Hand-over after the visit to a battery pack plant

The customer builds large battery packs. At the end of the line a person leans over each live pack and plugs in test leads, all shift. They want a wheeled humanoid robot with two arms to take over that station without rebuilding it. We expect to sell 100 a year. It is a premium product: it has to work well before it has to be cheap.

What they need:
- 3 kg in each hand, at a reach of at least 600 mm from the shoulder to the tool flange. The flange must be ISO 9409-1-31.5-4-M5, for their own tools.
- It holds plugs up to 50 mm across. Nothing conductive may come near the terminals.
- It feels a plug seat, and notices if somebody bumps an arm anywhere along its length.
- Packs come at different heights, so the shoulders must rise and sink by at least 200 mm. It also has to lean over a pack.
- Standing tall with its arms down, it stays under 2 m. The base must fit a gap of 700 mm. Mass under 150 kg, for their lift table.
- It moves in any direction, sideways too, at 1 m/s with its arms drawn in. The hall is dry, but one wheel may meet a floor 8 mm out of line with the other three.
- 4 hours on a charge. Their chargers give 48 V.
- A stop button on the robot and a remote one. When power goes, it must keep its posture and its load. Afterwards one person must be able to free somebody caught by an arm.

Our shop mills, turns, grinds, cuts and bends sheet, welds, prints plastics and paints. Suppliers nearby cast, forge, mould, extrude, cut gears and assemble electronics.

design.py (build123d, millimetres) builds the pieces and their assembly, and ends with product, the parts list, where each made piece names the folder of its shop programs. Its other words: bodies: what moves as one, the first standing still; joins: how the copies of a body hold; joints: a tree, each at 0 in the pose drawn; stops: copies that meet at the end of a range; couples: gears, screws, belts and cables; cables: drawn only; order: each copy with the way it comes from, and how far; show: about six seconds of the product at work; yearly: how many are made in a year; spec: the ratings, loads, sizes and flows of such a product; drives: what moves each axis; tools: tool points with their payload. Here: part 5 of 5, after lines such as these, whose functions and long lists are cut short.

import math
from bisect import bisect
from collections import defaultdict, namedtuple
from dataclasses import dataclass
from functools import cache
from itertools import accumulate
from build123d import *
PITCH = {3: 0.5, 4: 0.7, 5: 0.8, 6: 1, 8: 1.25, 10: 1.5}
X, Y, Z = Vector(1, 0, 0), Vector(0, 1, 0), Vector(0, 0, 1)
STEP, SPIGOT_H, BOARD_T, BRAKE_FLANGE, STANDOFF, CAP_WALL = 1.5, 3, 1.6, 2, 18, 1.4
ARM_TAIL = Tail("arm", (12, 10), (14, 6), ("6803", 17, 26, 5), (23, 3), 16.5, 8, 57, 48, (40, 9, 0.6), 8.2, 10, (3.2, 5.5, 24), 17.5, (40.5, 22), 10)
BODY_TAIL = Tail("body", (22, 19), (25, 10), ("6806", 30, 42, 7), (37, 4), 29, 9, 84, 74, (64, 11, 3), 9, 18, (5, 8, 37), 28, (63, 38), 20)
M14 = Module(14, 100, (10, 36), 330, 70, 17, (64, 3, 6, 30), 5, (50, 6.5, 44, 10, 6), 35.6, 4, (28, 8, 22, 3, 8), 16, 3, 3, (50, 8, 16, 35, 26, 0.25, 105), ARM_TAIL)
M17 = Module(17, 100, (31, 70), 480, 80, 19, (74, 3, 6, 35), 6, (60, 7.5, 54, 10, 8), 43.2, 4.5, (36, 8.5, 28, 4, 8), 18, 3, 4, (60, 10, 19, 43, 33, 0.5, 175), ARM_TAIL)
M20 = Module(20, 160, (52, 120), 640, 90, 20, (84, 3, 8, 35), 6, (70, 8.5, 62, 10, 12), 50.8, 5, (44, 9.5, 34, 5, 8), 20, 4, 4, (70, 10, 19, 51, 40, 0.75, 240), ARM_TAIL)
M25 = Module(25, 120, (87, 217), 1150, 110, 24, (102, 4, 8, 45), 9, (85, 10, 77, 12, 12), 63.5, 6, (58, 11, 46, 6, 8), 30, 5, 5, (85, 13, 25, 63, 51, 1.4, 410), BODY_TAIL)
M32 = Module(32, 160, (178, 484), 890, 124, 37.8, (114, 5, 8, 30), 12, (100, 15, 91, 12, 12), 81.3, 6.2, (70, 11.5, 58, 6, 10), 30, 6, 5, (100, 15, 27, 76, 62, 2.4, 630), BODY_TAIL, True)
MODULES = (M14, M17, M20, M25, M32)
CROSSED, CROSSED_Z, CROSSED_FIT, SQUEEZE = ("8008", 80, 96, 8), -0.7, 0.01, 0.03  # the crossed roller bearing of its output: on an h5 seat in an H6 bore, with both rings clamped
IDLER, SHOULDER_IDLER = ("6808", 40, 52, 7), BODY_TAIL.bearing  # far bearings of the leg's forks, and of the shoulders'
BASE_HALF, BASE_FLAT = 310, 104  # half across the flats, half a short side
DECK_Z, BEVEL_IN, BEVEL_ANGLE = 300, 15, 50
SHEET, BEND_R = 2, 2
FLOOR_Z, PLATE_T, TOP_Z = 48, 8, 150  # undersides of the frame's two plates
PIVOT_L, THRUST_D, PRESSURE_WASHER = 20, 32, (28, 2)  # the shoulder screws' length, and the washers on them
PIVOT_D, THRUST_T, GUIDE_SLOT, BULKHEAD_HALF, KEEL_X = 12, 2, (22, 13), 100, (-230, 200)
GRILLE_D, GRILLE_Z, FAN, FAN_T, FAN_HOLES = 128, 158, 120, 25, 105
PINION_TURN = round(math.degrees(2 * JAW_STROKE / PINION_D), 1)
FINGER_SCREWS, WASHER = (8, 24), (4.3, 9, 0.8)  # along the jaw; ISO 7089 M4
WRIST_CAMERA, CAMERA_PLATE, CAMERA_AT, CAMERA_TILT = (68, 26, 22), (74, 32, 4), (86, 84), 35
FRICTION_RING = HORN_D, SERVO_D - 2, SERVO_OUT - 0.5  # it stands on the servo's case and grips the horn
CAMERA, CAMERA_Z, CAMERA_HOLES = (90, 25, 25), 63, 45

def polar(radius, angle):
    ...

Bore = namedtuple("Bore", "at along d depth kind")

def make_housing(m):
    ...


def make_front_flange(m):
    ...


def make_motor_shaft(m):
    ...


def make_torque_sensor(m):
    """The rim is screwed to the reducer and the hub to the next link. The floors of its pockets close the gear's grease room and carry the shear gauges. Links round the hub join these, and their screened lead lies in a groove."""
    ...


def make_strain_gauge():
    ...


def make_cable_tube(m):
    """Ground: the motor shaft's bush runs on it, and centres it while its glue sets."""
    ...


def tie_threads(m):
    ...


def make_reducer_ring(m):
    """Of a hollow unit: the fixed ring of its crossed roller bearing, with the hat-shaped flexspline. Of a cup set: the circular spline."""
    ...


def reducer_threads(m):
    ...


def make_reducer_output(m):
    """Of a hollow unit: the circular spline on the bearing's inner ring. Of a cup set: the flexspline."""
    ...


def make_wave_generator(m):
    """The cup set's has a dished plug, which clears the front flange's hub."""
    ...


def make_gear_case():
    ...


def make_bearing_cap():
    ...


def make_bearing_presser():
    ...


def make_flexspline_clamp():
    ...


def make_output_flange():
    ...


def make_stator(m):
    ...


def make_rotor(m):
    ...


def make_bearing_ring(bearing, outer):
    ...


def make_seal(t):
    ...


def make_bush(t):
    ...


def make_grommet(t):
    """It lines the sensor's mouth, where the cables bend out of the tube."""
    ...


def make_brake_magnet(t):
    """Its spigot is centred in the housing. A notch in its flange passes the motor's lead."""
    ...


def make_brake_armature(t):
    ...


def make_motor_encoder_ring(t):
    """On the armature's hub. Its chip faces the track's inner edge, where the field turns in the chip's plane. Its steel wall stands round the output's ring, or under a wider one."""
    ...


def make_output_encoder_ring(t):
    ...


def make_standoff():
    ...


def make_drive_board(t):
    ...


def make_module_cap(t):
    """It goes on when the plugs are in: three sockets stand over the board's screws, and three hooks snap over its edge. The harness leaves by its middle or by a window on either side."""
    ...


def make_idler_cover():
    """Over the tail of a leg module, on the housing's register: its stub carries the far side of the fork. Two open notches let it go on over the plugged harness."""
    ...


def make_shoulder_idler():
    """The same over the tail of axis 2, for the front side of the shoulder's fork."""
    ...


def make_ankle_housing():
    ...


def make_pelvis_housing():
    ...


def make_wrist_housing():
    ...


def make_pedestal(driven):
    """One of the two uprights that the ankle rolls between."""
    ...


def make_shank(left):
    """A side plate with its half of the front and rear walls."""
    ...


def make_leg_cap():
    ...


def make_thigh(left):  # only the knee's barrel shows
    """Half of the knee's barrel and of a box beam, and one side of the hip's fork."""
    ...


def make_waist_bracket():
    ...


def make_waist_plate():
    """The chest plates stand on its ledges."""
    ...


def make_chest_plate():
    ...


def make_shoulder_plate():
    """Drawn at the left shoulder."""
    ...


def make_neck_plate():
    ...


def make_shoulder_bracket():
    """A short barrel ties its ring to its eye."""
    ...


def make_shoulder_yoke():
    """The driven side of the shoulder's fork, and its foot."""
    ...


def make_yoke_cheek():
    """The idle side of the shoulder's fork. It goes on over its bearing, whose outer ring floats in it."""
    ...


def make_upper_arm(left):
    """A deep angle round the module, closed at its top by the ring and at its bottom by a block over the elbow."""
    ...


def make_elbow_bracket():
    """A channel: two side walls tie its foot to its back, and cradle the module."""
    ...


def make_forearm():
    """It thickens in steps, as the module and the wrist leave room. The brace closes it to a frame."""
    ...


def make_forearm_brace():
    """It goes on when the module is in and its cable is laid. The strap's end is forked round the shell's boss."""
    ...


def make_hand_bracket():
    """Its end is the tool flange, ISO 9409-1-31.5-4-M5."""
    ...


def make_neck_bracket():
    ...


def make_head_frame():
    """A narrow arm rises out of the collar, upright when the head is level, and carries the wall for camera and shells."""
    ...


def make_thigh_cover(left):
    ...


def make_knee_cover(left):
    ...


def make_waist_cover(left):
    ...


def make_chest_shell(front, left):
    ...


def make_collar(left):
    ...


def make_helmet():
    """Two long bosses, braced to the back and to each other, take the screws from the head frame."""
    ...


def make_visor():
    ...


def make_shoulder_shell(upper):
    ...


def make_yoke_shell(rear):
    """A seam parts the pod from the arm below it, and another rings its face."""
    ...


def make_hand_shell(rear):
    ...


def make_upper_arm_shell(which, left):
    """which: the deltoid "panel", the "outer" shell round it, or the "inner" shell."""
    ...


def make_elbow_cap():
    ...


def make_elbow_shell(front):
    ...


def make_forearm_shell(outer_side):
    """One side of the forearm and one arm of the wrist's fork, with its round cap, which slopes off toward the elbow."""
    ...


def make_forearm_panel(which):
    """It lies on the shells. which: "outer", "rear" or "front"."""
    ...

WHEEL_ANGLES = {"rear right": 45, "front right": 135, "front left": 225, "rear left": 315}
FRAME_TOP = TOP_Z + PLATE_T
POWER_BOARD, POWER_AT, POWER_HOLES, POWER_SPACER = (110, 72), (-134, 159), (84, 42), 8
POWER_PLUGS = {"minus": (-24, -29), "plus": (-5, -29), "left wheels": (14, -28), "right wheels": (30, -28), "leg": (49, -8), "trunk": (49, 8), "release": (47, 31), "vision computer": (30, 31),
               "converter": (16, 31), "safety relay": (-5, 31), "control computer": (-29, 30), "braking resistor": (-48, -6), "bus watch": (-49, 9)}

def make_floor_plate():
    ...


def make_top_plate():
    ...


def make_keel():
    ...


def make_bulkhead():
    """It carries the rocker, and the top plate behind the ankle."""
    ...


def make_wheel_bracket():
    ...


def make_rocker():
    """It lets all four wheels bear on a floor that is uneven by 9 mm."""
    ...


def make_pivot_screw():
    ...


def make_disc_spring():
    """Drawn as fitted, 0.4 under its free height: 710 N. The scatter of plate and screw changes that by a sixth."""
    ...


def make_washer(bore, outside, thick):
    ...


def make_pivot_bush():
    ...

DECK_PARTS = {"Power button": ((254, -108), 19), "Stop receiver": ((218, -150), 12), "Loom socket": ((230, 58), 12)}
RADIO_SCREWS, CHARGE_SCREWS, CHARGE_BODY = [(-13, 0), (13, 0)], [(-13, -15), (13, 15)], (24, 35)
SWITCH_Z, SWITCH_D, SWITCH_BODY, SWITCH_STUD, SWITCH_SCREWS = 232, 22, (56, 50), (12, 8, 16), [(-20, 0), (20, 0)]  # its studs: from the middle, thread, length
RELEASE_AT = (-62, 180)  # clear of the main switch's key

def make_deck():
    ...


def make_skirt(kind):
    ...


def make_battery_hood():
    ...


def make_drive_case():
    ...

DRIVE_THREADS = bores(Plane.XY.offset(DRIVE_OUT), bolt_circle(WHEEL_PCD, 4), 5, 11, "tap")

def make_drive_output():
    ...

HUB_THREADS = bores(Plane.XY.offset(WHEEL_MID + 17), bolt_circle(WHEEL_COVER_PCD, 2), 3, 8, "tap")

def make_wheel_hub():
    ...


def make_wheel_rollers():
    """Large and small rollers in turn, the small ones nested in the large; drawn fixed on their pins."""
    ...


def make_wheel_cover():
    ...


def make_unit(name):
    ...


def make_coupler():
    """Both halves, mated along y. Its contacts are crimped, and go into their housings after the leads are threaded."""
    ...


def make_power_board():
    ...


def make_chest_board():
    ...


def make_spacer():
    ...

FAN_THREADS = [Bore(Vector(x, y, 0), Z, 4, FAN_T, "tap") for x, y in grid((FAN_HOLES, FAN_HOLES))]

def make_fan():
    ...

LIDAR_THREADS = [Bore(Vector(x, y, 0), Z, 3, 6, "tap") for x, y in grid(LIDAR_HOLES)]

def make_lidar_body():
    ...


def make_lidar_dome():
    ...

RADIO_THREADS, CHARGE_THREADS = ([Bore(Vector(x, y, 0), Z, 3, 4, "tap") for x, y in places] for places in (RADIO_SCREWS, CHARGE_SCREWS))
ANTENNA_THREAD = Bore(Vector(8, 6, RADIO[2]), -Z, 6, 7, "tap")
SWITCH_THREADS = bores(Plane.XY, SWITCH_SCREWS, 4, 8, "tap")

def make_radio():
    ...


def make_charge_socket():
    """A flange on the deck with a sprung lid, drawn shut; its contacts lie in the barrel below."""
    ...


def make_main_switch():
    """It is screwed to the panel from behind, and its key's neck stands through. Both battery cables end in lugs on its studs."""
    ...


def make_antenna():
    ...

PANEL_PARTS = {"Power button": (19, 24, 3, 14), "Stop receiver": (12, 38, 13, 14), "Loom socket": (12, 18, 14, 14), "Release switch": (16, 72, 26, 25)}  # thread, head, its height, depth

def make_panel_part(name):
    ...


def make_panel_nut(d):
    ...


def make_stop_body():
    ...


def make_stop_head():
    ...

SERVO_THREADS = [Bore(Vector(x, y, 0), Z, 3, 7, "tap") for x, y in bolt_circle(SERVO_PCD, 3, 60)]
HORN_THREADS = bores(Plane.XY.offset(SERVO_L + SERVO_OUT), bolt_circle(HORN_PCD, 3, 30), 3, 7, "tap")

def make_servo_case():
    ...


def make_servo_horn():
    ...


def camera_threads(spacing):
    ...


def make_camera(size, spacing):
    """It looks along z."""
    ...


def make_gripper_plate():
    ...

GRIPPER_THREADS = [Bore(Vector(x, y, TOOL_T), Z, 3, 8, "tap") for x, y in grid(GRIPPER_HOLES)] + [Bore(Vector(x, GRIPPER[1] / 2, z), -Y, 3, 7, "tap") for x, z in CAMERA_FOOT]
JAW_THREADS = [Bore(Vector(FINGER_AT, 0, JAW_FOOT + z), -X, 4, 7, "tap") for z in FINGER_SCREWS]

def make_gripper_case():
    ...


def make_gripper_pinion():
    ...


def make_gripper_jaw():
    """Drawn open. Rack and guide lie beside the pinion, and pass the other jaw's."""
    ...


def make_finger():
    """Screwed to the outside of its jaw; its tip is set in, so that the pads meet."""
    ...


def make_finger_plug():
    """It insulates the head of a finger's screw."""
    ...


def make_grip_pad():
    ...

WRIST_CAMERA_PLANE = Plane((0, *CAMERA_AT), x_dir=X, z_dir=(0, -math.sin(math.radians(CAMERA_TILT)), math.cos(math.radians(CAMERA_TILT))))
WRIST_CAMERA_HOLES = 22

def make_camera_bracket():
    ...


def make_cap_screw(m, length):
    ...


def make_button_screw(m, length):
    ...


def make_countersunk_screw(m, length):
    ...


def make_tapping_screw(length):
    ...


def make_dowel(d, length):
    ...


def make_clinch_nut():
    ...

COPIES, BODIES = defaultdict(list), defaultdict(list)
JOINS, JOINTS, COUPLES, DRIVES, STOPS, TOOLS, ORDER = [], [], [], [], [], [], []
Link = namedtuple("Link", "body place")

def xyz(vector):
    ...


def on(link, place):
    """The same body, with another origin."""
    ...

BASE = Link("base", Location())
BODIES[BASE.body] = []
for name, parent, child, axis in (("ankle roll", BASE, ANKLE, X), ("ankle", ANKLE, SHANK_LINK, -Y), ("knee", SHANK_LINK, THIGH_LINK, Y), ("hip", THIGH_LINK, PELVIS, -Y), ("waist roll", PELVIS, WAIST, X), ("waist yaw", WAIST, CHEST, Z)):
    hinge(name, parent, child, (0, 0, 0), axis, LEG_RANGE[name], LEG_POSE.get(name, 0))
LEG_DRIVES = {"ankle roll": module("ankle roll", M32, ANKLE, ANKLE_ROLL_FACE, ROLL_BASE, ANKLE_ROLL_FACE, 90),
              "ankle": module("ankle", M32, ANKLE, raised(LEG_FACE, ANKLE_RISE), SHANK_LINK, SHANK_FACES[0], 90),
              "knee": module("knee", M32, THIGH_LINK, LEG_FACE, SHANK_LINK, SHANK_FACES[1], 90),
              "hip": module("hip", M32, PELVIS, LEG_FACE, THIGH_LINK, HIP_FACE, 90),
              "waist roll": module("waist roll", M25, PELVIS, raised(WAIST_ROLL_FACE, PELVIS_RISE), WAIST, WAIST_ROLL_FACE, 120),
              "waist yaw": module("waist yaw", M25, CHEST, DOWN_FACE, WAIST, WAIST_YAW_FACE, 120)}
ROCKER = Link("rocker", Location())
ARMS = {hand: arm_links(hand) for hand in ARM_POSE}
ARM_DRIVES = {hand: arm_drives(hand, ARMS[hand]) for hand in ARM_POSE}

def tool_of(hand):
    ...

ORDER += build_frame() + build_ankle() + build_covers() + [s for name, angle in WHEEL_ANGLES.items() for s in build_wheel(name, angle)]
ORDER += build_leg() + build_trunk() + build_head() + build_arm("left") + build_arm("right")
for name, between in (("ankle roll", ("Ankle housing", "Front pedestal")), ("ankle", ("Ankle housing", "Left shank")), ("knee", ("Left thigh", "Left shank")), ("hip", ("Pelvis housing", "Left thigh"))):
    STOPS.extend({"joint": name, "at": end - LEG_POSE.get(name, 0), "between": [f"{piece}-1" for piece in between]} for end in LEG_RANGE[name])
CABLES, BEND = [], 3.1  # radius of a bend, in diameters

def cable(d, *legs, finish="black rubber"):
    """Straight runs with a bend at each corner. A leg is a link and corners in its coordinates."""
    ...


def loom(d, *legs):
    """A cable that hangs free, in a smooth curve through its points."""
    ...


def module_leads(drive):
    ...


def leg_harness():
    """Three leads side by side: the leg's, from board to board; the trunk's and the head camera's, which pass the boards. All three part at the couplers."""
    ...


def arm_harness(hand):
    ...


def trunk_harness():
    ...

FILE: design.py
def base_harness():
    def socket(name, height):
        x, y = (a + b for a, b in zip(POWER_AT, POWER_PLUGS[name]))
        return [(x, y, z) for z in (FRAME_TOP + POWER_SPACER + BOARD_T, height)]

    def across(height, low, y):
        """To the left side, under the battery's way out."""
        return [(-250, y + 22, height), (-291, y, height), (-291, y, low), (-291, -y, low), (-291, -y, height), (-250, -y - 22, height)]

    red, lug, stud = "red plastic", BASE_HALF - SHEET - SWITCH_BODY[1] - SWITCH_STUD[2] / 2, SWITCH_STUD[0] + SWITCH_STUD[1] / 2
    key, contacts = BASE_HALF - PANEL_PARTS["Release switch"][3], DECK_Z - CHARGE_BODY[1]
    for d, finish, corners in (
            (8, red, [(-15, -72, SWITCH_Z), (lug, -72, SWITCH_Z), (lug, -stud, SWITCH_Z)]),  # battery, main switch
            (8, red, [(lug, stud, SWITCH_Z), (240, 92, SWITCH_Z), (240, 92, 194)]),  # fuse block
            (8, red, [(225, 107, 185), (225, 132, 185), (190, 132, 185)]),  # its busbar, first contactor
            (8, red, [(140, 120, 200), (100, 120, 200)]),  # second contactor
            (8, red, [*socket("plus", 245), (75, 131, 245), (75, 131, 218)]),  # power board
            (8, "black rubber", [*socket("minus", 236), (-100, 108, 236), (55, 108, 236), (55, 55, 222), (-15, 55, 222)]),  # back to the battery
            (5, red, [(235, 77, 176), (235, 55, 176)]),  # 10 A fuse, converter
            (3, red, [(208, 98, 194), (208, 98, 204), (238, 70, 204), (238, -57, 204), (261, -57, 204), (261, -57, RELEASE_AT[1]), (key, -57, RELEASE_AT[1])]),  # 2 A fuse, release switch
            (3, red, [*socket("release", 256), (200, 150, 256), (220, 85, 256), (220, -63, 256), (258, -63, 245), (258, -63, RELEASE_AT[1]), (key, -63, RELEASE_AT[1])]),  # release switch, power board
            (5, red, [(270, 48, contacts), (270, 48, 198), (270, -92, 198), (238, -92, 198), (238, -92, 180)]),  # charging socket, charge guard
            (5, red, [(223, -92, 180), (223, -92, 212), (223, 96, 212), (223, 96, 194)]),  # charge guard, 15 A fuse
            (5, "black rubber", [(260, 48, contacts), (260, 48, 246), (215, 36, 246), (215, 74, 246), (-15, 74, 246)]),  # charging socket, back to the battery
            (5, red, [*socket("converter", 250), (238, 150, 252), (238, 10, 254), (230, -30, 250), (230, -30, 192)]),  # the converter's 24 V
            (6, red, [*socket("right wheels", 223), (-70, 121, 223), (120, 121, 223), (124, 85, 190), (124, 40, 185), (124, 22, 100), (20, 45, 100), (62, 82, 100)]),  # right wheels
            (6, red, [*socket("left wheels", 223), (-80, 114, 223), (113, 114, 223), (115, 80, 190), (124, -30, 185), (124, -22, 100), (20, -45, 100), (62, -82, 100)]),  # left wheels
            (4, red, [*socket("braking resistor", 215), *across(215, 140, 93), (-145, -140, 215), (-145, -140, 180)]),  # braking resistor
            (4, "black rubber", [*socket("vision computer", 195), (-75, 190, 195)]),  # vision computer
            (5, "black rubber", [*socket("control computer", 235), *across(235, 132, 98), (-130, -195, 235), (-110, -195, 190), (-75, -195, 190)]),  # control computer
            (4, "yellow plastic", [*socket("safety relay", 250), *across(250, 124, 103), (-200, -125, 250), (60, -125, 225), (100, -125, 225)]),  # 24 V, the button's two channels and the run line, safety controller
            (4, "yellow plastic", [*socket("bus watch", 258), *across(258, 116, 108), (-200, -120, 258), (60, -120, 236), (100, -120, 236)]),  # the leg's and the wheels' CAN lines, safety controller
            (5, "green plastic", [(75, 175, 190), (120, 175, 190), (160, 175, 262), (235, 85, 262), (235, -85, 262), (160, -175, 262), (120, -175, 190), (75, -175, 190)]),  # between the computers
            (3, "yellow plastic", [(165, 125, 218), (165, 125, 235), (217, 85, 238), (217, -125, 241), (200, -125, 241)]),  # the first contactor's coil and mirror contact, safety controller
            (3, "yellow plastic", [(90, 100, 218), (90, 100, 240), (217, 85, 224), (217, -125, 222), (200, -125, 222)]),  # the second's
            (3, "yellow plastic", [(100, -125, 200), (85, -125, 200), (85, -155, 200), (75, -155, 200)]),  # safety controller, control computer
            (3, "yellow plastic", [(145, -165, 174), (145, -165, 190), (145, -137, 190)]),  # tilt sensor
            (3, "yellow plastic", [(218, -150, 286), (218, -150, 270), (180, -125, 270), (180, -125, 248)]),  # remote stop
            (3, "black rubber", [(254, -108, 286), (254, -108, 245), (200, -190, 215), (120, -215, 195), (75, -215, 195)]),  # power button
            (4, "black rubber", [(-200, 0, 289), (-192, 0, 289), (-178, 0, 271.5), (-60, 0, 271.5), (45, 80, 271.5), (60, 160, 245), (60, 160, 213)]),  # lidar
            (4, "green plastic", [(238, 106, DECK_Z), (238, 106, 272), (130, 215, 255), (110, 215, 195), (75, 215, 195)]),  # radio
            (6, "green plastic", [(230, 58, 286), (230, 58, 240), (205, 165, 240), (130, 195, 180), (75, 195, 180)]),  # wrist cameras
            *((2, "black rubber", [(55, y * (BASE_HALF - SHEET - FAN_T), 195), (55, y * 250, 195)]) for y in (-1, 1))):  # fans
        cable(d, (BASE, *corners), finish=finish)
    for y in (-1, 1):  # from each rear wheel to the front one
        cable(5, (ROCKER, (82, y * 62, 100)), (BASE, (35, y * 15, 100), (-35, y * 15, 100), (-82, y * 62, 100)), finish=red)


def outer_looms():
    """The wrist cameras' cables hang in sleeves, from each hand to the socket in the deck."""
    socket, down = Vector(*DECK_PARTS["Loom socket"][0], DECK_Z + 14), [(155, -45, 790), (70, -20, 700), (21, -18, 615), (55, -30, 538), (143, -32, 494), (208, -5, 437), (220, 38, 365)]
    for hand, lead, near, hang, run in (
            ("left", [(34, 0, 11), (53, -22, 12), (68, -68, 49)], [(-335, -315, 882), (-295, -378, 857)], [(-205, -443, 860), (-90, -483, 909), (0, -493, 944), (175, -470, 957)], [(305, -400, 955), (365, -290, 970), (340, -170, 955), (250, -90, 895), *down]),
            ("right", [(0, 13, 11), (10, 31, -8), (17, 41, -69)], [(-130, 450, 870)], [(-25, 455, 865), (80, 450, 895), (185, 450, 940)], [(315, 410, 975), (405, 300, 995), (365, 170, 960), (280, 80, 895), (185, 25, 815), *((x, y + 22, z) for x, y, z in down[1:])])):
        eye, free = on(tool_of(hand), WRIST_CAMERA_PLANE), Link(ARMS[hand][7].body, Location())
        loom(7, (eye, *lead), (free, *near))
        loom(20, (free, near[-1], hang[0]), (BASE, *hang[1:], *run))
        loom(7, (BASE, run[-1], (socket + Vector(run[-1])) / 2, socket))
    loom(5, (Link(ARMS["left"][3].body, Location()), (143, -350, 1040), (175, -290, 1005)), (BASE, (200, -200, 940), (200, -75, 860)))  # the strap that carries the left loom
    coil = [(272 + x * (1 + k % 3 / 20), y * 0.9 - 95, DECK_Z + 6 + k * 0.8) for k in range(22) for x, y in [polar(56, 170 + 45 * k)]]
    loom(5, (BASE, (230, 40, DECK_Z + 12), (222, -20, DECK_Z + 8), *coil, (275, -20, DECK_Z + 22), (232, 40, DECK_Z + 24), (230, 97, DECK_Z + 14)))  # spare network cable


for drive in [*LEG_DRIVES.values(), *ARM_DRIVES["left"][1:], *ARM_DRIVES["right"][1:]]:
    module_leads(drive)
base_harness()
leg_harness()
trunk_harness()
arm_harness("left")
arm_harness("right")
outer_looms()

SHOW = [{"move": {"head pitch": -20, "neck yaw": 25, "ankle": -25, "knee": -40, "hip": -15, "left arm 1": 35, "right arm 1": 50, "left arm 4": -15, "right arm 4": -30, **{f"{name} wheel": 120 * way for name, way in zip(WHEEL_ANGLES, (-1, -1, 1, 1))}}, "seconds": 1.5},
        {"move": {"waist yaw": 30, "neck yaw": -20, "left arm 2": 20, "right arm 2": 15, "left arm 3": -20, "right arm 3": 20, "left arm 5": -50, "right arm 5": -60, "left arm 6": -40, "right arm 6": 30, "left arm 7": 25, "right arm 7": -40}, "seconds": 1.3},
        {"move": {"left gripper": PINION_TURN, "right gripper": PINION_TURN, "head pitch": 5}, "seconds": 0.6},
        {"move": {"waist yaw": -25, "neck yaw": 15, "ankle roll": 6, "waist roll": -6, "left arm 1": 60, "right arm 1": 75, "left arm 4": -55, "right arm 4": -70}, "seconds": 1.4},
        {"move": {joint["name"]: 0 for joint in JOINTS if any(d["joint"] == joint["name"] for d in DRIVES)}, "seconds": 1.6}]


# ================================================================ what is made and what is bought
def made(material, finish):
    return {"material": material, "finish": finish}


def bought(name, material, finish, grams, threads=()):
    entry = {"bought": name, "material": material, "finish": finish, "grams": round(grams, 3)}
    tapped = [{"male": False, "d": h.d, "pitch": PITCH[h.d], "from": xyz(h.at), "to": xyz(h.at + h.along * h.depth)} for h in threads]
    return {**entry, "threads": tapped} if tapped else entry


def with_stud(entry, d, length):
    return {**entry, "threads": [*entry.get("threads", ()), {"male": True, "d": d, "pitch": PITCH[d], "from": [0, 0, 0], "to": [0, 0, -length]}]}


def panel_thread(entry, male, d, length):
    return {**entry, "threads": [{"male": male, "d": d, "pitch": 1, "from": [0, 0, 0], "to": [0, 0, -length]}]}


ALLOY, SOFT_ALLOY, SHEET_ALLOY, STEEL = "aluminium 7075-T6", "aluminium 6061-T6", "aluminium 5052-H32", "alloy steel 42CrMo4"
GREY, SILVER, DARK, BLACK, BASE_GREY = "#5c6164 paint", "#9a9da3 paint", "#33353c paint", "#1d1e22 paint", "#4b4c51 paint"
ANODISED = "black anodised"
PIECES = {}
for names, material, finish in (
        (("Floor plate", "Top plate", "Wheel bracket", "Keel", "Bulkhead", "Rocker"), "mild steel S235", BLACK), (("Deck", "Battery hood", "Front skirt", "Side skirt", "Rear skirt"), SHEET_ALLOY, BASE_GREY),
        (("Front pedestal", "Rear pedestal", "Ankle housing", "Pelvis housing", "Wrist housing", "Idler cover", "Shoulder idler"), ALLOY, ANODISED),
        (("Left shank", "Right shank", "Left thigh", "Right thigh"), ALLOY, "#4c5256 paint"), (("Leg cap",), SHEET_ALLOY, "#56606a paint"),
        (("Waist bracket", "Waist plate", "Shoulder plate", "Shoulder bracket", "Shoulder yoke", "Yoke cheek", "Elbow bracket", "Forearm link", "Forearm brace", "Hand bracket"), ALLOY, "anodised aluminium"),
        (("Left upper arm link", "Right upper arm link"), ALLOY, ANODISED), (("Chest plate", "Neck plate"), SOFT_ALLOY, "anodised aluminium"),
        (("Neck bracket", "Head frame"), SOFT_ALLOY, ANODISED), (("Gripper plate",), SOFT_ALLOY, "anodised aluminium"), (("Finger", "Finger plug"), "PA6", "white plastic"),
        ([f"{hand} {name}" for hand in ("Left", "Right") for name in ("thigh cover", "knee cover", "chest shell", "back shell", "inner arm shell", "outer arm shell")], "PA12", GREY),
        (("Left deltoid panel", "Right deltoid panel", "Upper shoulder shell", "Lower shoulder shell", "Front yoke shell", "Rear yoke shell", "Elbow cap", "Outer forearm panel", "Front forearm panel", "Rear forearm panel"), "PA12", SILVER),
        (("Left collar", "Right collar", "Helmet", "Front elbow shell", "Rear elbow shell", "Outer forearm shell", "Inner forearm shell", "Front hand shell", "Rear hand shell"), "PA12", DARK),
        (("Visor", "Left waist cover", "Right waist cover", "Wheel cover"), "PA12", BLACK), (("Camera bracket",), "PA12", "white plastic"), (("Power board", "Chest board"), "FR4", "green")):
    PIECES.update({name: made(material, finish) for name in names})
for m in MODULES:
    kind = f"cup component set {m.size}, high torque, hollow plug" if m.cup else f"hollow unit {m.size} with crossed roller bearing"
    reducer, shares = f"strain wave reducer, {kind}, {m.ratio} to 1, {m.torque[0]} N m", (0.49, 0.1, 0.41) if m.cup else (0.55, 0.33, 0.12)
    motor = f"frameless torque motor {m.motor[0]} x {m.motor[1]}, 48 V, {m.motor[5]} N m"
    PIECES.update({f"Housing {m.size}": made(ALLOY, ANODISED), f"Front flange {m.size}": made(ALLOY, "aluminium"), f"Torque sensor {m.size}": made(ALLOY, "aluminium"),
                   f"Motor shaft {m.size}": made(STEEL, "bright steel"), f"Cable tube {m.size}": made(STEEL, "ground steel"),
                   f"Reducer ring {m.size}": bought(reducer, "alloy steel", "grey steel", shares[0] * m.grams, tie_threads(m)),
                   f"Reducer output {m.size}": bought(reducer, "alloy steel", "bright steel", shares[1] * m.grams, [] if m.cup else reducer_threads(m)),
                   f"Wave generator {m.size}": bought(reducer, "bearing steel", "bright steel", shares[2] * m.grams),
                   f"Stator {m.size}": bought(motor, "laminated silicon steel and copper", "copper", 0.7 * m.motor[6]),
                   f"Rotor {m.size}": bought(motor, "steel ring with neodymium magnets", "nickel", 0.3 * m.motor[6])})
for t, scale_by in ((ARM_TAIL, 1), (BODY_TAIL, 3)):
    brake = f"permanent magnet brake 48 V, {t.brake[2]} N m, closed without power"
    PIECES.update({f"Module cap {t.name}": made("PA12", "black plastic"), f"Drive board {t.name}": made("FR4", "green"),
                   f"Brake magnet {t.name}": bought(brake, "steel", "zinc steel", 75 * scale_by), f"Brake armature {t.name}": bought(brake, "steel", "bright steel", 16 * scale_by),
                   f"Motor encoder ring {t.name}": bought(f"magnetic encoder ring in a steel cup, track {2 * t.track:g} x {t.rings[0]:g}, 0.8 T, {t.poles} axial poles", "steel with bonded neodymium", "black", 14 * scale_by),
                   f"Output encoder ring {t.name}": bought(f"magnetic encoder ring {t.tube[0]} x {t.rings[1]}, 0.8 T, 2 axial poles, sinusoidal", "steel with bonded neodymium", "black", 3 * scale_by),
                   f"Bush {t.name}": bought(f"sintered bronze bush {t.tube[0]} x {t.bush[0]} x {t.bush[1]}, oil-soaked", "bronze", "bronze", 2.5 * scale_by),
                   f"Grommet {t.name}": bought(f"plastic cable bush {t.tube[1]} x {t.tube[0]} x {SPIGOT_H}", "pa6", "black plastic", 0.2 * scale_by),
                   f"Seal {t.name}": bought(f"rotary shaft seal {t.bearing[1]} x {t.seal[0]} x {t.seal[1]}", "rubber NBR", "black rubber", scale_by)})
for kind, rollers, grams in ((ARM_TAIL.bearing, "ball", 8), (BODY_TAIL.bearing, "ball", 25), (IDLER, "ball", 33), (CROSSED, "crossed roller", 110)):
    for ring in ("outer", "inner"):
        PIECES[f"Bearing {kind[0]} {ring} ring"] = bought(f"sealed {rollers} bearing {kind[0]}, {kind[1]} x {kind[2]} x {kind[3]}", "bearing steel", "ground steel", grams / 2)
PIECES.update({"Gear case 32": made(ALLOY, ANODISED), **{f"{name} 32": made(STEEL, "bright steel") for name in ("Output flange", "Bearing cap", "Bearing presser", "Flexspline clamp")},
               "Strain gauge": bought("semiconductor strain gauge on a foil, shear half bridge, gauge factor 130, 1000 ohm", "polyimide", "copper", 0.008),
               "Standoff": with_stud(bought(f"hexagon standoff M3 x {STANDOFF}, male and female", "steel", "zinc steel", 3.5, [Bore(Z * STANDOFF, -Z, 3, 7, "tap")]), 3, 6)})
WHEEL_DRIVE = "planetary servo gear motor with driver, safe torque off and encoder, 48 V 400 W, 20 to 1, brake 8 N m at the output"
OMNI_WHEEL, LIDAR = "omni wheel 200 mm, single row", "lidar 360 degrees, 24 V 7 W"
SERVO, STOP_BUTTON = "geared servo actuator with driver, 48 V, 2 N m", "red mushroom latching switch for the safety loop, 16 mm, 2 NC, 24 V"
GRIPPER_UNIT = "parallel gripper, servo motor with brake, gearbox and rack set, 48 V, 140 N, stroke 56"
PIECES.update({
    "Wheel drive case": bought(WHEEL_DRIVE, "aluminium", "black paint", 2300), "Wheel drive output": bought(WHEEL_DRIVE, "steel", "bright steel", 220, DRIVE_THREADS),
    "Wheel hub": bought(OMNI_WHEEL, "aluminium", "black paint", 700, HUB_THREADS), "Wheel rollers": bought(OMNI_WHEEL, "polyurethane on steel pins", "#8b8a88 plastic", 1100),
    "Battery": bought("lithium battery pack 48 V 26 Ah with protection board, 100 A fuse, thermistor and drawer plug", "cells in a steel case", "blue paint", 9500),
    "Control computer": bought("real-time control computer, 24 V 25 W", "aluminium", "black paint", 1100), "Vision computer": bought("vision computer with graphics processor, 24 V 60 W", "aluminium", "black paint", 1300),
    "Contactor": bought("DC contactor 48 V 100 A with precharge and mirror contact, 24 V coil", "pa6", "black plastic", 300), "Safety relay": bought("safety controller, two-channel inputs with test pulses, two CAN inputs, delayed outputs, 24 V", "pa6", "yellow plastic", 220),
    "Harness coupler": bought("keyed in-line connector with removable crimp contacts: four of 30 A, twenty signals, one coaxial", "pa6", "black plastic", 30),
    "Tilt sensor": bought("two-channel tilt sensor, CANopen Safety, 9 to 60 V", "aluminium", "aluminium", 60),
    "Converter": bought("DC converter 48 V to 24 V 15 A", "aluminium", "aluminium", 450), "Brake resistor": bought("braking resistor 10 ohm 100 W with chopper", "aluminium", "gold", 110),
    "Fan": bought("axial fan 120 x 120 x 25, 24 V 3 W", "pbt", "black plastic", 150, FAN_THREADS), "Spacer": bought("spacer sleeve 3.2 x 6 x 8", "aluminium", "aluminium", 0.5),
    "Lidar body": bought(LIDAR, "aluminium", "aluminium", 230, LIDAR_THREADS), "Lidar dome": bought(LIDAR, "pc", "black plastic", 35),
    "Radio": bought("wireless bridge, 24 V 5 W", "abs", "white plastic", 50, [*RADIO_THREADS, ANTENNA_THREAD]),
    "Antenna": {**bought("rod antenna with screw base", "abs", "black plastic", 6), "threads": [{"male": True, "d": 6, "pitch": 1, "from": xyz(ANTENNA_THREAD.at), "to": xyz(ANTENNA_THREAD.at - Z * 5)}]},
    "Charge socket": bought("charging socket with lid, 48 V 15 A", "pa6", "#d9824a plastic", 45, CHARGE_THREADS),
    "Charge guard": bought("ideal diode module, 60 V 20 A", "aluminium", "aluminium", 50), "Fuse block": bought("fuse block with a 100 A busbar and three blade fuses, 58 V: 15, 10 and 2 A", "pa6", "black plastic", 90),
    "Power button": panel_thread(bought("push button 19 mm, 24 V", "stainless steel", "stainless steel", 20), True, 19, 14),
    "Stop receiver": panel_thread(bought("puck receiver for the remote stop, two channels, 24 V", "abs", "grey plastic", 25), True, 12, 14),
    "Loom socket": panel_thread(bought("circular connector M12, 8 poles", "brass", "nickel", 18), True, 12, 14),
    "Main switch": bought("battery isolator with removable key, 48 V 100 A, two M8 studs", "pa6", "black plastic", 280, SWITCH_THREADS),
    "Release switch": panel_thread(bought("hand grip with key switch, spring return, 48 V 2 A, on a self-winding reel with 2.5 m of lead and an M16 neck", "pa6", "black plastic", 250), True, 16, PANEL_PARTS["Release switch"][3]),
    "Pivot screw": with_stud(bought(f"shoulder screw {PIVOT_D} x {PIVOT_L}, M10, ISO 7379, 12.9", "alloy steel", "blackened steel", 42), 10, 16),
    "Pivot bush": bought(f"wrapped bush {PIVOT_D} x {PIVOT_D + 2} x {PLATE_T}, PTFE lined", "bronze", "bronze", 2.5),
    "Thrust washer": bought(f"friction washer {PIVOT_D} x {THRUST_D} x {THRUST_T}, sintered bronze lining, dry", "bronze", "bronze", 9),
    "Pressure washer": bought(f"hardened washer {PIVOT_D} x {PRESSURE_WASHER[0]} x {PRESSURE_WASHER[1]}", "alloy steel", "blackened steel", 7.8),
    "Disc spring": bought("disc spring DIN 2093 B 25, pressed to its fitted height", "spring steel 51CrV4", "blackened steel", 2.64),
    "Stop button body": panel_thread(bought(STOP_BUTTON, "pa6", "red plastic", 10), True, 16, 9.5), "Stop button head": bought(STOP_BUTTON, "pa6", "red plastic", 6),
    **{f"Panel nut M{d}": panel_thread(bought(f"panel nut M{d} x 1", "brass", "nickel", d / 5), False, d, 3) for d in (12, 16, 19)},
    "Neck servo case": bought(SERVO, "aluminium", "black paint", 120, SERVO_THREADS), "Neck servo horn": bought(SERVO, "steel", "bright steel", 25, HORN_THREADS),
    "Friction ring": bought("sprung friction ring 30 x 38 x 2.5, sintered bronze lining, dry, holds 1 N m", "bronze", "bronze", 9),
    "Head camera": bought("depth camera, power and data on one coaxial lead, 3 W", "aluminium", "black paint", 75, camera_threads(CAMERA_HOLES)),
    "Wrist camera": bought("short-range depth camera in a plastic case, USB, 2 W", "abs", "white plastic", 60, camera_threads(WRIST_CAMERA_HOLES)),
    "Gripper case": bought(GRIPPER_UNIT, "aluminium", "#2a2b2e paint", 680, GRIPPER_THREADS),
    "Gripper jaw": bought(GRIPPER_UNIT, "steel", "black paint", 45, JAW_THREADS), "Gripper pinion": bought(GRIPPER_UNIT, "steel", "bright steel", 12),
    "Grip pad": bought("self-adhesive grip pad 22 x 15 x 1.5", "rubber NBR", "black rubber", 0.6),
    "Tapping screw": {"bought": "TAPPING 2.9x9.5"}, "Long tapping screw": {"bought": "TAPPING 2.9x13"}, "Clinch nut M4": {"bought": "CLINCH M4"}, "Washer M4": {"bought": "ISO7089 M4"}})
STANDARDS = {"Screw": "ISO4762", "Button screw": "ISO7380", "Countersunk screw": "ISO10642", "Dowel": "ISO2338"}
for name in COPIES:
    kind, _, size = name.rpartition(" ")
    if kind in STANDARDS:
        PIECES[name] = {"bought": f"{STANDARDS[kind]} {size}", "finish": "bright steel" if kind == "Dowel" else "blackened steel"}
    elif "bought" not in PIECES[name]:
        PIECES[name]["folder"] = name.lower().replace(" ", "_")


def copies(name, piece):
    return [place * piece for place in COPIES[name]]


if __name__ == "__main__":
    assembly = Compound(children=[
        *copies("Floor plate", make_floor_plate()),  # Floor plate
        *copies("Top plate", make_top_plate()),  # Top plate
        *copies("Wheel bracket", make_wheel_bracket()),  # Wheel bracket
        *copies("Keel", make_keel()),  # Keel
        *copies("Bulkhead", make_bulkhead()),  # Bulkhead
        *copies("Rocker", make_rocker()),  # Rocker
        *copies("Deck", make_deck()),  # Deck
        *copies("Battery hood", make_battery_hood()),  # Battery hood
        *copies("Front skirt", make_skirt("front")),  # Front skirt
        *copies("Side skirt", make_skirt("side")),  # Side skirt
        *copies("Rear skirt", make_skirt("rear")),  # Rear skirt
        *copies("Front pedestal", make_pedestal(True)),  # Front pedestal
        *copies("Rear pedestal", make_pedestal(False)),  # Rear pedestal
        *copies("Ankle housing", make_ankle_housing()),  # Ankle housing
        *copies("Pelvis housing", make_pelvis_housing()),  # Pelvis housing
        *copies("Wrist housing", make_wrist_housing()),  # Wrist housing
        *copies("Idler cover", make_idler_cover()),  # Idler cover
        *copies("Left shank", make_shank(True)),  # Left shank
        *copies("Right shank", make_shank(False)),  # Right shank
        *copies("Left thigh", make_thigh(True)),  # Left thigh
        *copies("Right thigh", make_thigh(False)),  # Right thigh
        *copies("Leg cap", make_leg_cap()),  # Leg cap
        *copies("Waist bracket", make_waist_bracket()),  # Waist bracket
        *copies("Waist plate", make_waist_plate()),  # Waist plate
        *copies("Chest plate", make_chest_plate()),  # Chest plate
        *copies("Shoulder plate", make_shoulder_plate()),  # Shoulder plate
        *copies("Neck plate", make_neck_plate()),  # Neck plate
        *copies("Shoulder bracket", make_shoulder_bracket()),  # Shoulder bracket
        *copies("Shoulder yoke", make_shoulder_yoke()),  # Shoulder yoke
        *copies("Yoke cheek", make_yoke_cheek()),  # Yoke cheek
        *copies("Shoulder idler", make_shoulder_idler()),  # Shoulder idler
        *copies("Left upper arm link", make_upper_arm(True)),  # Left upper arm link
        *copies("Right upper arm link", make_upper_arm(False)),  # Right upper arm link
        *copies("Elbow bracket", make_elbow_bracket()),  # Elbow bracket
        *copies("Forearm link", make_forearm()),  # Forearm link
        *copies("Forearm brace", make_forearm_brace()),  # Forearm brace
        *copies("Hand bracket", make_hand_bracket()),  # Hand bracket
        *copies("Neck bracket", make_neck_bracket()),  # Neck bracket
        *copies("Head frame", make_head_frame()),  # Head frame
        *copies("Gripper plate", make_gripper_plate()),  # Gripper plate
        *copies("Finger", make_finger()),  # Finger
        *copies("Finger plug", make_finger_plug()),  # Finger plug
        *copies("Left thigh cover", make_thigh_cover(True)),  # Left thigh cover
        *copies("Left knee cover", make_knee_cover(True)),  # Left knee cover
        *copies("Left chest shell", make_chest_shell(True, True)),  # Left chest shell
        *copies("Left back shell", make_chest_shell(False, True)),  # Left back shell
        *copies("Left inner arm shell", make_upper_arm_shell("inner", True)),  # Left inner arm shell
        *copies("Left outer arm shell", make_upper_arm_shell("outer", True)),  # Left outer arm shell
        *copies("Right thigh cover", make_thigh_cover(False)),  # Right thigh cover
        *copies("Right knee cover", make_knee_cover(False)),  # Right knee cover
        *copies("Right chest shell", make_chest_shell(True, False)),  # Right chest shell
        *copies("Right back shell", make_chest_shell(False, False)),  # Right back shell
        *copies("Right inner arm shell", make_upper_arm_shell("inner", False)),  # Right inner arm shell
        *copies("Right outer arm shell", make_upper_arm_shell("outer", False)),  # Right outer arm shell
        *copies("Left deltoid panel", make_upper_arm_shell("panel", True)),  # Left deltoid panel
        *copies("Right deltoid panel", make_upper_arm_shell("panel", False)),  # Right deltoid panel
        *copies("Upper shoulder shell", make_shoulder_shell(True)),  # Upper shoulder shell
        *copies("Lower shoulder shell", make_shoulder_shell(False)),  # Lower shoulder shell
        *copies("Front yoke shell", make_yoke_shell(False)),  # Front yoke shell
        *copies("Rear yoke shell", make_yoke_shell(True)),  # Rear yoke shell
        *copies("Elbow cap", make_elbow_cap()),  # Elbow cap
        *copies("Outer forearm panel", make_forearm_panel("outer")),  # Outer forearm panel
        *copies("Front forearm panel", make_forearm_panel("front")),  # Front forearm panel
        *copies("Rear forearm panel", make_forearm_panel("rear")),  # Rear forearm panel
        *copies("Left collar", make_collar(True)),  # Left collar
        *copies("Right collar", make_collar(False)),  # Right collar
        *copies("Helmet", make_helmet()),  # Helmet
        *copies("Front elbow shell", make_elbow_shell(True)),  # Front elbow shell
        *copies("Rear elbow shell", make_elbow_shell(False)),  # Rear elbow shell
        *copies("Outer forearm shell", make_forearm_shell(True)),  # Outer forearm shell
        *copies("Inner forearm shell", make_forearm_shell(False)),  # Inner forearm shell
        *copies("Front hand shell", make_hand_shell(False)),  # Front hand shell
        *copies("Rear hand shell", make_hand_shell(True)),  # Rear hand shell
        *copies("Visor", make_visor()),  # Visor
        *copies("Left waist cover", make_waist_cover(True)),  # Left waist cover
        *copies("Right waist cover", make_waist_cover(False)),  # Right waist cover
        *copies("Wheel cover", make_wheel_cover()),  # Wheel cover
        *copies("Camera bracket", make_camera_bracket()),  # Camera bracket
        *copies("Power board", make_power_board()),  # Power board
        *copies("Chest board", make_chest_board()),  # Chest board
        *copies("Housing 14", make_housing(M14)),  # Housing 14
        *copies("Front flange 14", make_front_flange(M14)),  # Front flange 14
        *copies("Torque sensor 14", make_torque_sensor(M14)),  # Torque sensor 14
        *copies("Motor shaft 14", make_motor_shaft(M14)),  # Motor shaft 14
        *copies("Cable tube 14", make_cable_tube(M14)),  # Cable tube 14
        *copies("Housing 17", make_housing(M17)),  # Housing 17
        *copies("Front flange 17", make_front_flange(M17)),  # Front flange 17
        *copies("Torque sensor 17", make_torque_sensor(M17)),  # Torque sensor 17
        *copies("Motor shaft 17", make_motor_shaft(M17)),  # Motor shaft 17
        *copies("Cable tube 17", make_cable_tube(M17)),  # Cable tube 17
        *copies("Housing 20", make_housing(M20)),  # Housing 20
        *copies("Front flange 20", make_front_flange(M20)),  # Front flange 20
        *copies("Torque sensor 20", make_torque_sensor(M20)),  # Torque sensor 20
        *copies("Motor shaft 20", make_motor_shaft(M20)),  # Motor shaft 20
        *copies("Cable tube 20", make_cable_tube(M20)),  # Cable tube 20
        *copies("Housing 25", make_housing(M25)),  # Housing 25
        *copies("Front flange 25", make_front_flange(M25)),  # Front flange 25
        *copies("Torque sensor 25", make_torque_sensor(M25)),  # Torque sensor 25
        *copies("Motor shaft 25", make_motor_shaft(M25)),  # Motor shaft 25
        *copies("Cable tube 25", make_cable_tube(M25)),  # Cable tube 25
        *copies("Housing 32", make_housing(M32)),  # Housing 32
        *copies("Front flange 32", make_front_flange(M32)),  # Front flange 32
        *copies("Torque sensor 32", make_torque_sensor(M32)),  # Torque sensor 32
        *copies("Motor shaft 32", make_motor_shaft(M32)),  # Motor shaft 32
        *copies("Cable tube 32", make_cable_tube(M32)),  # Cable tube 32
        *copies("Gear case 32", make_gear_case()),  # Gear case 32
        *copies("Module cap arm", make_module_cap(ARM_TAIL)),  # Module cap arm
        *copies("Drive board arm", make_drive_board(ARM_TAIL)),  # Drive board arm
        *copies("Output flange 32", make_output_flange()),  # Output flange 32
        *copies("Bearing cap 32", make_bearing_cap()),  # Bearing cap 32
        *copies("Bearing presser 32", make_bearing_presser()),  # Bearing presser 32
        *copies("Flexspline clamp 32", make_flexspline_clamp()),  # Flexspline clamp 32
        *copies("Module cap body", make_module_cap(BODY_TAIL)),  # Module cap body
        *copies("Drive board body", make_drive_board(BODY_TAIL)),  # Drive board body
        *copies("Reducer ring 14", make_reducer_ring(M14)),  # Reducer ring 14
        *copies("Reducer output 14", make_reducer_output(M14)),  # Reducer output 14
        *copies("Wave generator 14", make_wave_generator(M14)),  # Wave generator 14
        *copies("Stator 14", make_stator(M14)),  # Stator 14
        *copies("Rotor 14", make_rotor(M14)),  # Rotor 14
        *copies("Reducer ring 17", make_reducer_ring(M17)),  # Reducer ring 17
        *copies("Reducer output 17", make_reducer_output(M17)),  # Reducer output 17
        *copies("Wave generator 17", make_wave_generator(M17)),  # Wave generator 17
        *copies("Stator 17", make_stator(M17)),  # Stator 17
        *copies("Rotor 17", make_rotor(M17)),  # Rotor 17
        *copies("Reducer ring 20", make_reducer_ring(M20)),  # Reducer ring 20
        *copies("Reducer output 20", make_reducer_output(M20)),  # Reducer output 20
        *copies("Wave generator 20", make_wave_generator(M20)),  # Wave generator 20
        *copies("Stator 20", make_stator(M20)),  # Stator 20
        *copies("Rotor 20", make_rotor(M20)),  # Rotor 20
        *copies("Reducer ring 25", make_reducer_ring(M25)),  # Reducer ring 25
        *copies("Reducer output 25", make_reducer_output(M25)),  # Reducer output 25
        *copies("Wave generator 25", make_wave_generator(M25)),  # Wave generator 25
        *copies("Stator 25", make_stator(M25)),  # Stator 25
        *copies("Rotor 25", make_rotor(M25)),  # Rotor 25
        *copies("Reducer ring 32", make_reducer_ring(M32)),  # Reducer ring 32
        *copies("Reducer output 32", make_reducer_output(M32)),  # Reducer output 32
        *copies("Wave generator 32", make_wave_generator(M32)),  # Wave generator 32
        *copies("Stator 32", make_stator(M32)),  # Stator 32
        *copies("Rotor 32", make_rotor(M32)),  # Rotor 32
        *copies("Brake magnet arm", make_brake_magnet(ARM_TAIL)),  # Brake magnet arm
        *copies("Brake armature arm", make_brake_armature(ARM_TAIL)),  # Brake armature arm
        *copies("Motor encoder ring arm", make_motor_encoder_ring(ARM_TAIL)),  # Motor encoder ring arm

        *copies("Output encoder ring arm", make_output_encoder_ring(ARM_TAIL)),  # Output encoder ring arm
        *copies("Bush arm", make_bush(ARM_TAIL)),  # Bush arm
        *copies("Grommet arm", make_grommet(ARM_TAIL)),  # Grommet arm
        *copies("Seal arm", make_seal(ARM_TAIL)),  # Seal arm
        *copies("Brake magnet body", make_brake_magnet(BODY_TAIL)),  # Brake magnet body
        *copies("Brake armature body", make_brake_armature(BODY_TAIL)),  # Brake armature body
        *copies("Motor encoder ring body", make_motor_encoder_ring(BODY_TAIL)),  # Motor encoder ring body
        *copies("Output encoder ring body", make_output_encoder_ring(BODY_TAIL)),  # Output encoder ring body
        *copies("Bush body", make_bush(BODY_TAIL)),  # Bush body
        *copies("Grommet body", make_grommet(BODY_TAIL)),  # Grommet body
        *copies("Seal body", make_seal(BODY_TAIL)),  # Seal body
        *copies("Bearing 6803 outer ring", make_bearing_ring(ARM_TAIL.bearing, True)),  # Bearing 6803 outer ring
        *copies("Bearing 6803 inner ring", make_bearing_ring(ARM_TAIL.bearing, False)),  # Bearing 6803 inner ring
        *copies("Bearing 6806 outer ring", make_bearing_ring(BODY_TAIL.bearing, True)),  # Bearing 6806 outer ring
        *copies("Bearing 6806 inner ring", make_bearing_ring(BODY_TAIL.bearing, False)),  # Bearing 6806 inner ring
        *copies("Bearing 6808 outer ring", make_bearing_ring(IDLER, True)),  # Bearing 6808 outer ring
        *copies("Bearing 6808 inner ring", make_bearing_ring(IDLER, False)),  # Bearing 6808 inner ring
        *copies("Bearing 8008 outer ring", make_bearing_ring(CROSSED, True)),  # Bearing 8008 outer ring
        *copies("Bearing 8008 inner ring", make_bearing_ring(CROSSED, False)),  # Bearing 8008 inner ring
        *copies("Strain gauge", make_strain_gauge()),  # Strain gauge
        *copies("Standoff", make_standoff()),  # Standoff
        *copies("Wheel drive case", make_drive_case()),  # Wheel drive case
        *copies("Wheel drive output", make_drive_output()),  # Wheel drive output
        *copies("Wheel hub", make_wheel_hub()),  # Wheel hub
        *copies("Wheel rollers", make_wheel_rollers()),  # Wheel rollers
        *copies("Battery", make_unit("Battery")),  # Battery
        *copies("Control computer", make_unit("Control computer")),  # Control computer
        *copies("Vision computer", make_unit("Vision computer")),  # Vision computer
        *copies("Contactor", make_unit("Contactor")),  # Contactor
        *copies("Safety relay", make_unit("Safety relay")),  # Safety relay
        *copies("Converter", make_unit("Converter")),  # Converter
        *copies("Brake resistor", make_unit("Brake resistor")),  # Brake resistor
        *copies("Tilt sensor", make_unit("Tilt sensor")),  # Tilt sensor
        *copies("Fuse block", make_unit("Fuse block")),  # Fuse block
        *copies("Charge guard", make_unit("Charge guard")),  # Charge guard
        *copies("Harness coupler", make_coupler()),  # Harness coupler
        *copies("Release switch", make_panel_part("Release switch")),  # Release switch
        *copies("Pivot screw", make_pivot_screw()),  # Pivot screw
        *copies("Pivot bush", make_pivot_bush()),  # Pivot bush
        *copies("Thrust washer", make_washer(PIVOT_D + 0.2, THRUST_D, THRUST_T)),  # Thrust washer
        *copies("Pressure washer", make_washer(PIVOT_D + 0.2, *PRESSURE_WASHER)),  # Pressure washer
        *copies("Disc spring", make_disc_spring()),  # Disc spring
        *copies("Washer M4", make_washer(*WASHER)),  # Washer M4
        *copies("Fan", make_fan()),  # Fan
        *copies("Spacer", make_spacer()),  # Spacer
        *copies("Lidar body", make_lidar_body()),  # Lidar body
        *copies("Lidar dome", make_lidar_dome()),  # Lidar dome
        *copies("Radio", make_radio()),  # Radio
        *copies("Antenna", make_antenna()),  # Antenna
        *copies("Charge socket", make_charge_socket()),  # Charge socket
        *copies("Power button", make_panel_part("Power button")),  # Power button
        *copies("Stop receiver", make_panel_part("Stop receiver")),  # Stop receiver
        *copies("Loom socket", make_panel_part("Loom socket")),  # Loom socket
        *copies("Main switch", make_main_switch()),  # Main switch
        *copies("Stop button body", make_stop_body()),  # Stop button body
        *copies("Stop button head", make_stop_head()),  # Stop button head
        *copies("Neck servo case", make_servo_case()),  # Neck servo case
        *copies("Neck servo horn", make_servo_horn()),  # Neck servo horn
        *copies("Friction ring", make_washer(*FRICTION_RING)),  # Friction ring
        *copies("Head camera", make_camera(CAMERA, CAMERA_HOLES)),  # Head camera
        *copies("Wrist camera", make_camera(WRIST_CAMERA, WRIST_CAMERA_HOLES)),  # Wrist camera
        *copies("Gripper case", make_gripper_case()),  # Gripper case
        *copies("Gripper jaw", make_gripper_jaw()),  # Gripper jaw
        *copies("Gripper pinion", make_gripper_pinion()),  # Gripper pinion
        *copies("Grip pad", make_grip_pad()),  # Grip pad
        *copies("Panel nut M12", make_panel_nut(12)),  # Panel nut M12
        *copies("Panel nut M16", make_panel_nut(16)),  # Panel nut M16
        *copies("Panel nut M19", make_panel_nut(19)),  # Panel nut M19
        *copies("Tapping screw", make_tapping_screw(9.5)),  # Tapping screw
        *copies("Long tapping screw", make_tapping_screw(13)),  # Long tapping screw
        *copies("Clinch nut M4", make_clinch_nut()),  # Clinch nut M4
        *copies("Button screw M4x8", make_button_screw(4, 8)),  # Button screw M4x8
        *copies("Button screw M4x12", make_button_screw(4, 12)),  # Button screw M4x12
        *copies("Countersunk screw M3x8", make_countersunk_screw(3, 8)),  # Countersunk screw M3x8
        *copies("Dowel 3x10", make_dowel(3, 10)),  # Dowel 3x10
        *copies("Dowel 4x12", make_dowel(4, 12)),  # Dowel 4x12
        *copies("Dowel 5x14", make_dowel(5, 14)),  # Dowel 5x14
        *copies("Dowel 6x16", make_dowel(6, 16)),  # Dowel 6x16
        *copies("Screw M3x5", make_cap_screw(3, 5)),  # Screw M3x5
        *copies("Screw M3x6", make_cap_screw(3, 6)),  # Screw M3x6
        *copies("Screw M3x8", make_cap_screw(3, 8)),  # Screw M3x8
        *copies("Screw M3x10", make_cap_screw(3, 10)),  # Screw M3x10
        *copies("Screw M3x12", make_cap_screw(3, 12)),  # Screw M3x12
        *copies("Screw M3x14", make_cap_screw(3, 14)),  # Screw M3x14
        *copies("Screw M3x16", make_cap_screw(3, 16)),  # Screw M3x16
        *copies("Screw M3x20", make_cap_screw(3, 20)),  # Screw M3x20
        *copies("Screw M3x30", make_cap_screw(3, 30)),  # Screw M3x30
        *copies("Screw M3x35", make_cap_screw(3, 35)),  # Screw M3x35
        *copies("Screw M4x8", make_cap_screw(4, 8)),  # Screw M4x8
        *copies("Screw M4x10", make_cap_screw(4, 10)),  # Screw M4x10
        *copies("Screw M4x12", make_cap_screw(4, 12)),  # Screw M4x12
        *copies("Screw M4x14", make_cap_screw(4, 14)),  # Screw M4x14
        *copies("Screw M4x16", make_cap_screw(4, 16)),  # Screw M4x16
        *copies("Screw M4x20", make_cap_screw(4, 20)),  # Screw M4x20
        *copies("Screw M4x25", make_cap_screw(4, 25)),  # Screw M4x25
        *copies("Screw M4x30", make_cap_screw(4, 30)),  # Screw M4x30
        *copies("Screw M4x45", make_cap_screw(4, 45)),  # Screw M4x45
        *copies("Screw M5x12", make_cap_screw(5, 12)),  # Screw M5x12
        *copies("Screw M5x16", make_cap_screw(5, 16)),  # Screw M5x16
        *copies("Screw M5x20", make_cap_screw(5, 20)),  # Screw M5x20
        *copies("Screw M5x25", make_cap_screw(5, 25)),  # Screw M5x25
        *copies("Screw M5x30", make_cap_screw(5, 30)),  # Screw M5x30
        *copies("Screw M6x10", make_cap_screw(6, 10)),  # Screw M6x10
        *copies("Screw M6x16", make_cap_screw(6, 16)),  # Screw M6x16
        *copies("Screw M6x20", make_cap_screw(6, 20)),  # Screw M6x20
        *copies("Screw M6x25", make_cap_screw(6, 25)),  # Screw M6x25
        *copies("Screw M6x50", make_cap_screw(6, 50)),  # Screw M6x50
        *copies("Screw M8x20", make_cap_screw(8, 20)),  # Screw M8x20
        *copies("Screw M8x30", make_cap_screw(8, 30)),  # Screw M8x30
    ])

product = {
    "name": "Moz1 wheeled humanoid with two arms",
    "yearly": 100,
    "pieces": PIECES,
    "bodies": dict(BODIES),
    "joins": JOINS,
    "joints": JOINTS,
    "stops": STOPS,
    "couples": COUPLES,
    "drives": DRIVES,
    "tools": TOOLS,
    # 48 V: battery (100 A fuse), main switch, fuse block, two contactors in series, power board, and back to the battery. From the board: 20 A fused to each side's two wheel drives;
    # 30 A fused to the six leg and waist drives, from board to board; 30 A fused straight up to the chest board; and the braking resistor. The chest board feeds each arm
    # with its gripper (15 A) and the neck servos (5 A). Each fuse is no larger than its plugs and wires bear: 3.3 mm2 and XT60 in the leg; in the arms two pairs of 0.5 mm2,
    # each on a crimped Nano-Fit plug of 8 A that passes the cable tubes. The fuse block, behind the main switch, guards the thin leads where they start: charging 15 A, converter 10 A, release 2 A.
    # Charging: socket, ideal diode, fuse, main switch, battery. The diode keeps the socket's contacts dead; a supply in the socket stands in for a flat battery.
    # 24 V, 15 A: the converter, fed ahead of the contactors, through the power board to both computers (which feed lidar, radio, wrist cameras and fans) and the safety
    # controller. It feeds no drive, and stays in the base.
    # Data: five CAN FD lines from the control computer (wheels, leg, each arm, neck), each closed with 120 ohm at both ends. The head camera's coaxial lead runs through the leg's
    # three couplers to the vision computer. Each drive board runs its motor (red) and brake (yellow) and reads its torque sensor (blue) and both encoder rings.
    # Stop: the button's two contacts, on four cores with test pulses, the remote stop's two and the base's tilt sensor go to the safety controller. It has the drives ramp
    # down for up to 1.5 s, and then opens both contactors, whose mirror contacts it checks, and drops the pulse-tested run line. Without that line a drive board closes
    # its brake at once and shuts its gates 0.1 s later; wheels, grippers and neck lose their torque too.
    # Tipping: the safety controller listens to the leg's and the wheels' lines on a lead of its own, past the computers. It takes wheel speeds, both encoders and the torque of each leg
    # joint, checks them against the chest's tilt sensor, and stops the robot before the centre of mass is 120 mm before or behind the base's middle, or 80 mm beside it.
    # As drawn the base tips at 4.2 m/s2, in the farthest reach at 1.6; sideways, with the leg straight, a wheel lifts at 2.5. The wheels get 1.5 m/s2, which is also what their
    # brakes give, only where the limit is 2.5 or more. Elsewhere they creep at 0.2 m/s and 0.5 m/s2: 3 J of motion, where tipping takes 11. Where a lean can hold the rocker fast, they stay braked. Lugs end the leg's ranges.
    # Release: while its key is held, 48 V from ahead of the contactors reaches the arm boards' logic and brakes, but not their bridges, and the computer pulses one chosen
    # brake at a time, so that the arm gives way by steps. The line doesn't reach the leg and waist, whose brakes never open without their motors. The wheels can be pushed against theirs.
    "cables": CABLES,
    "order": ORDER,
    "show": SHOW,
    "spec": {"grams": 130000, "volts": 48, "run_hours": 4},  # the mass is an estimate
}
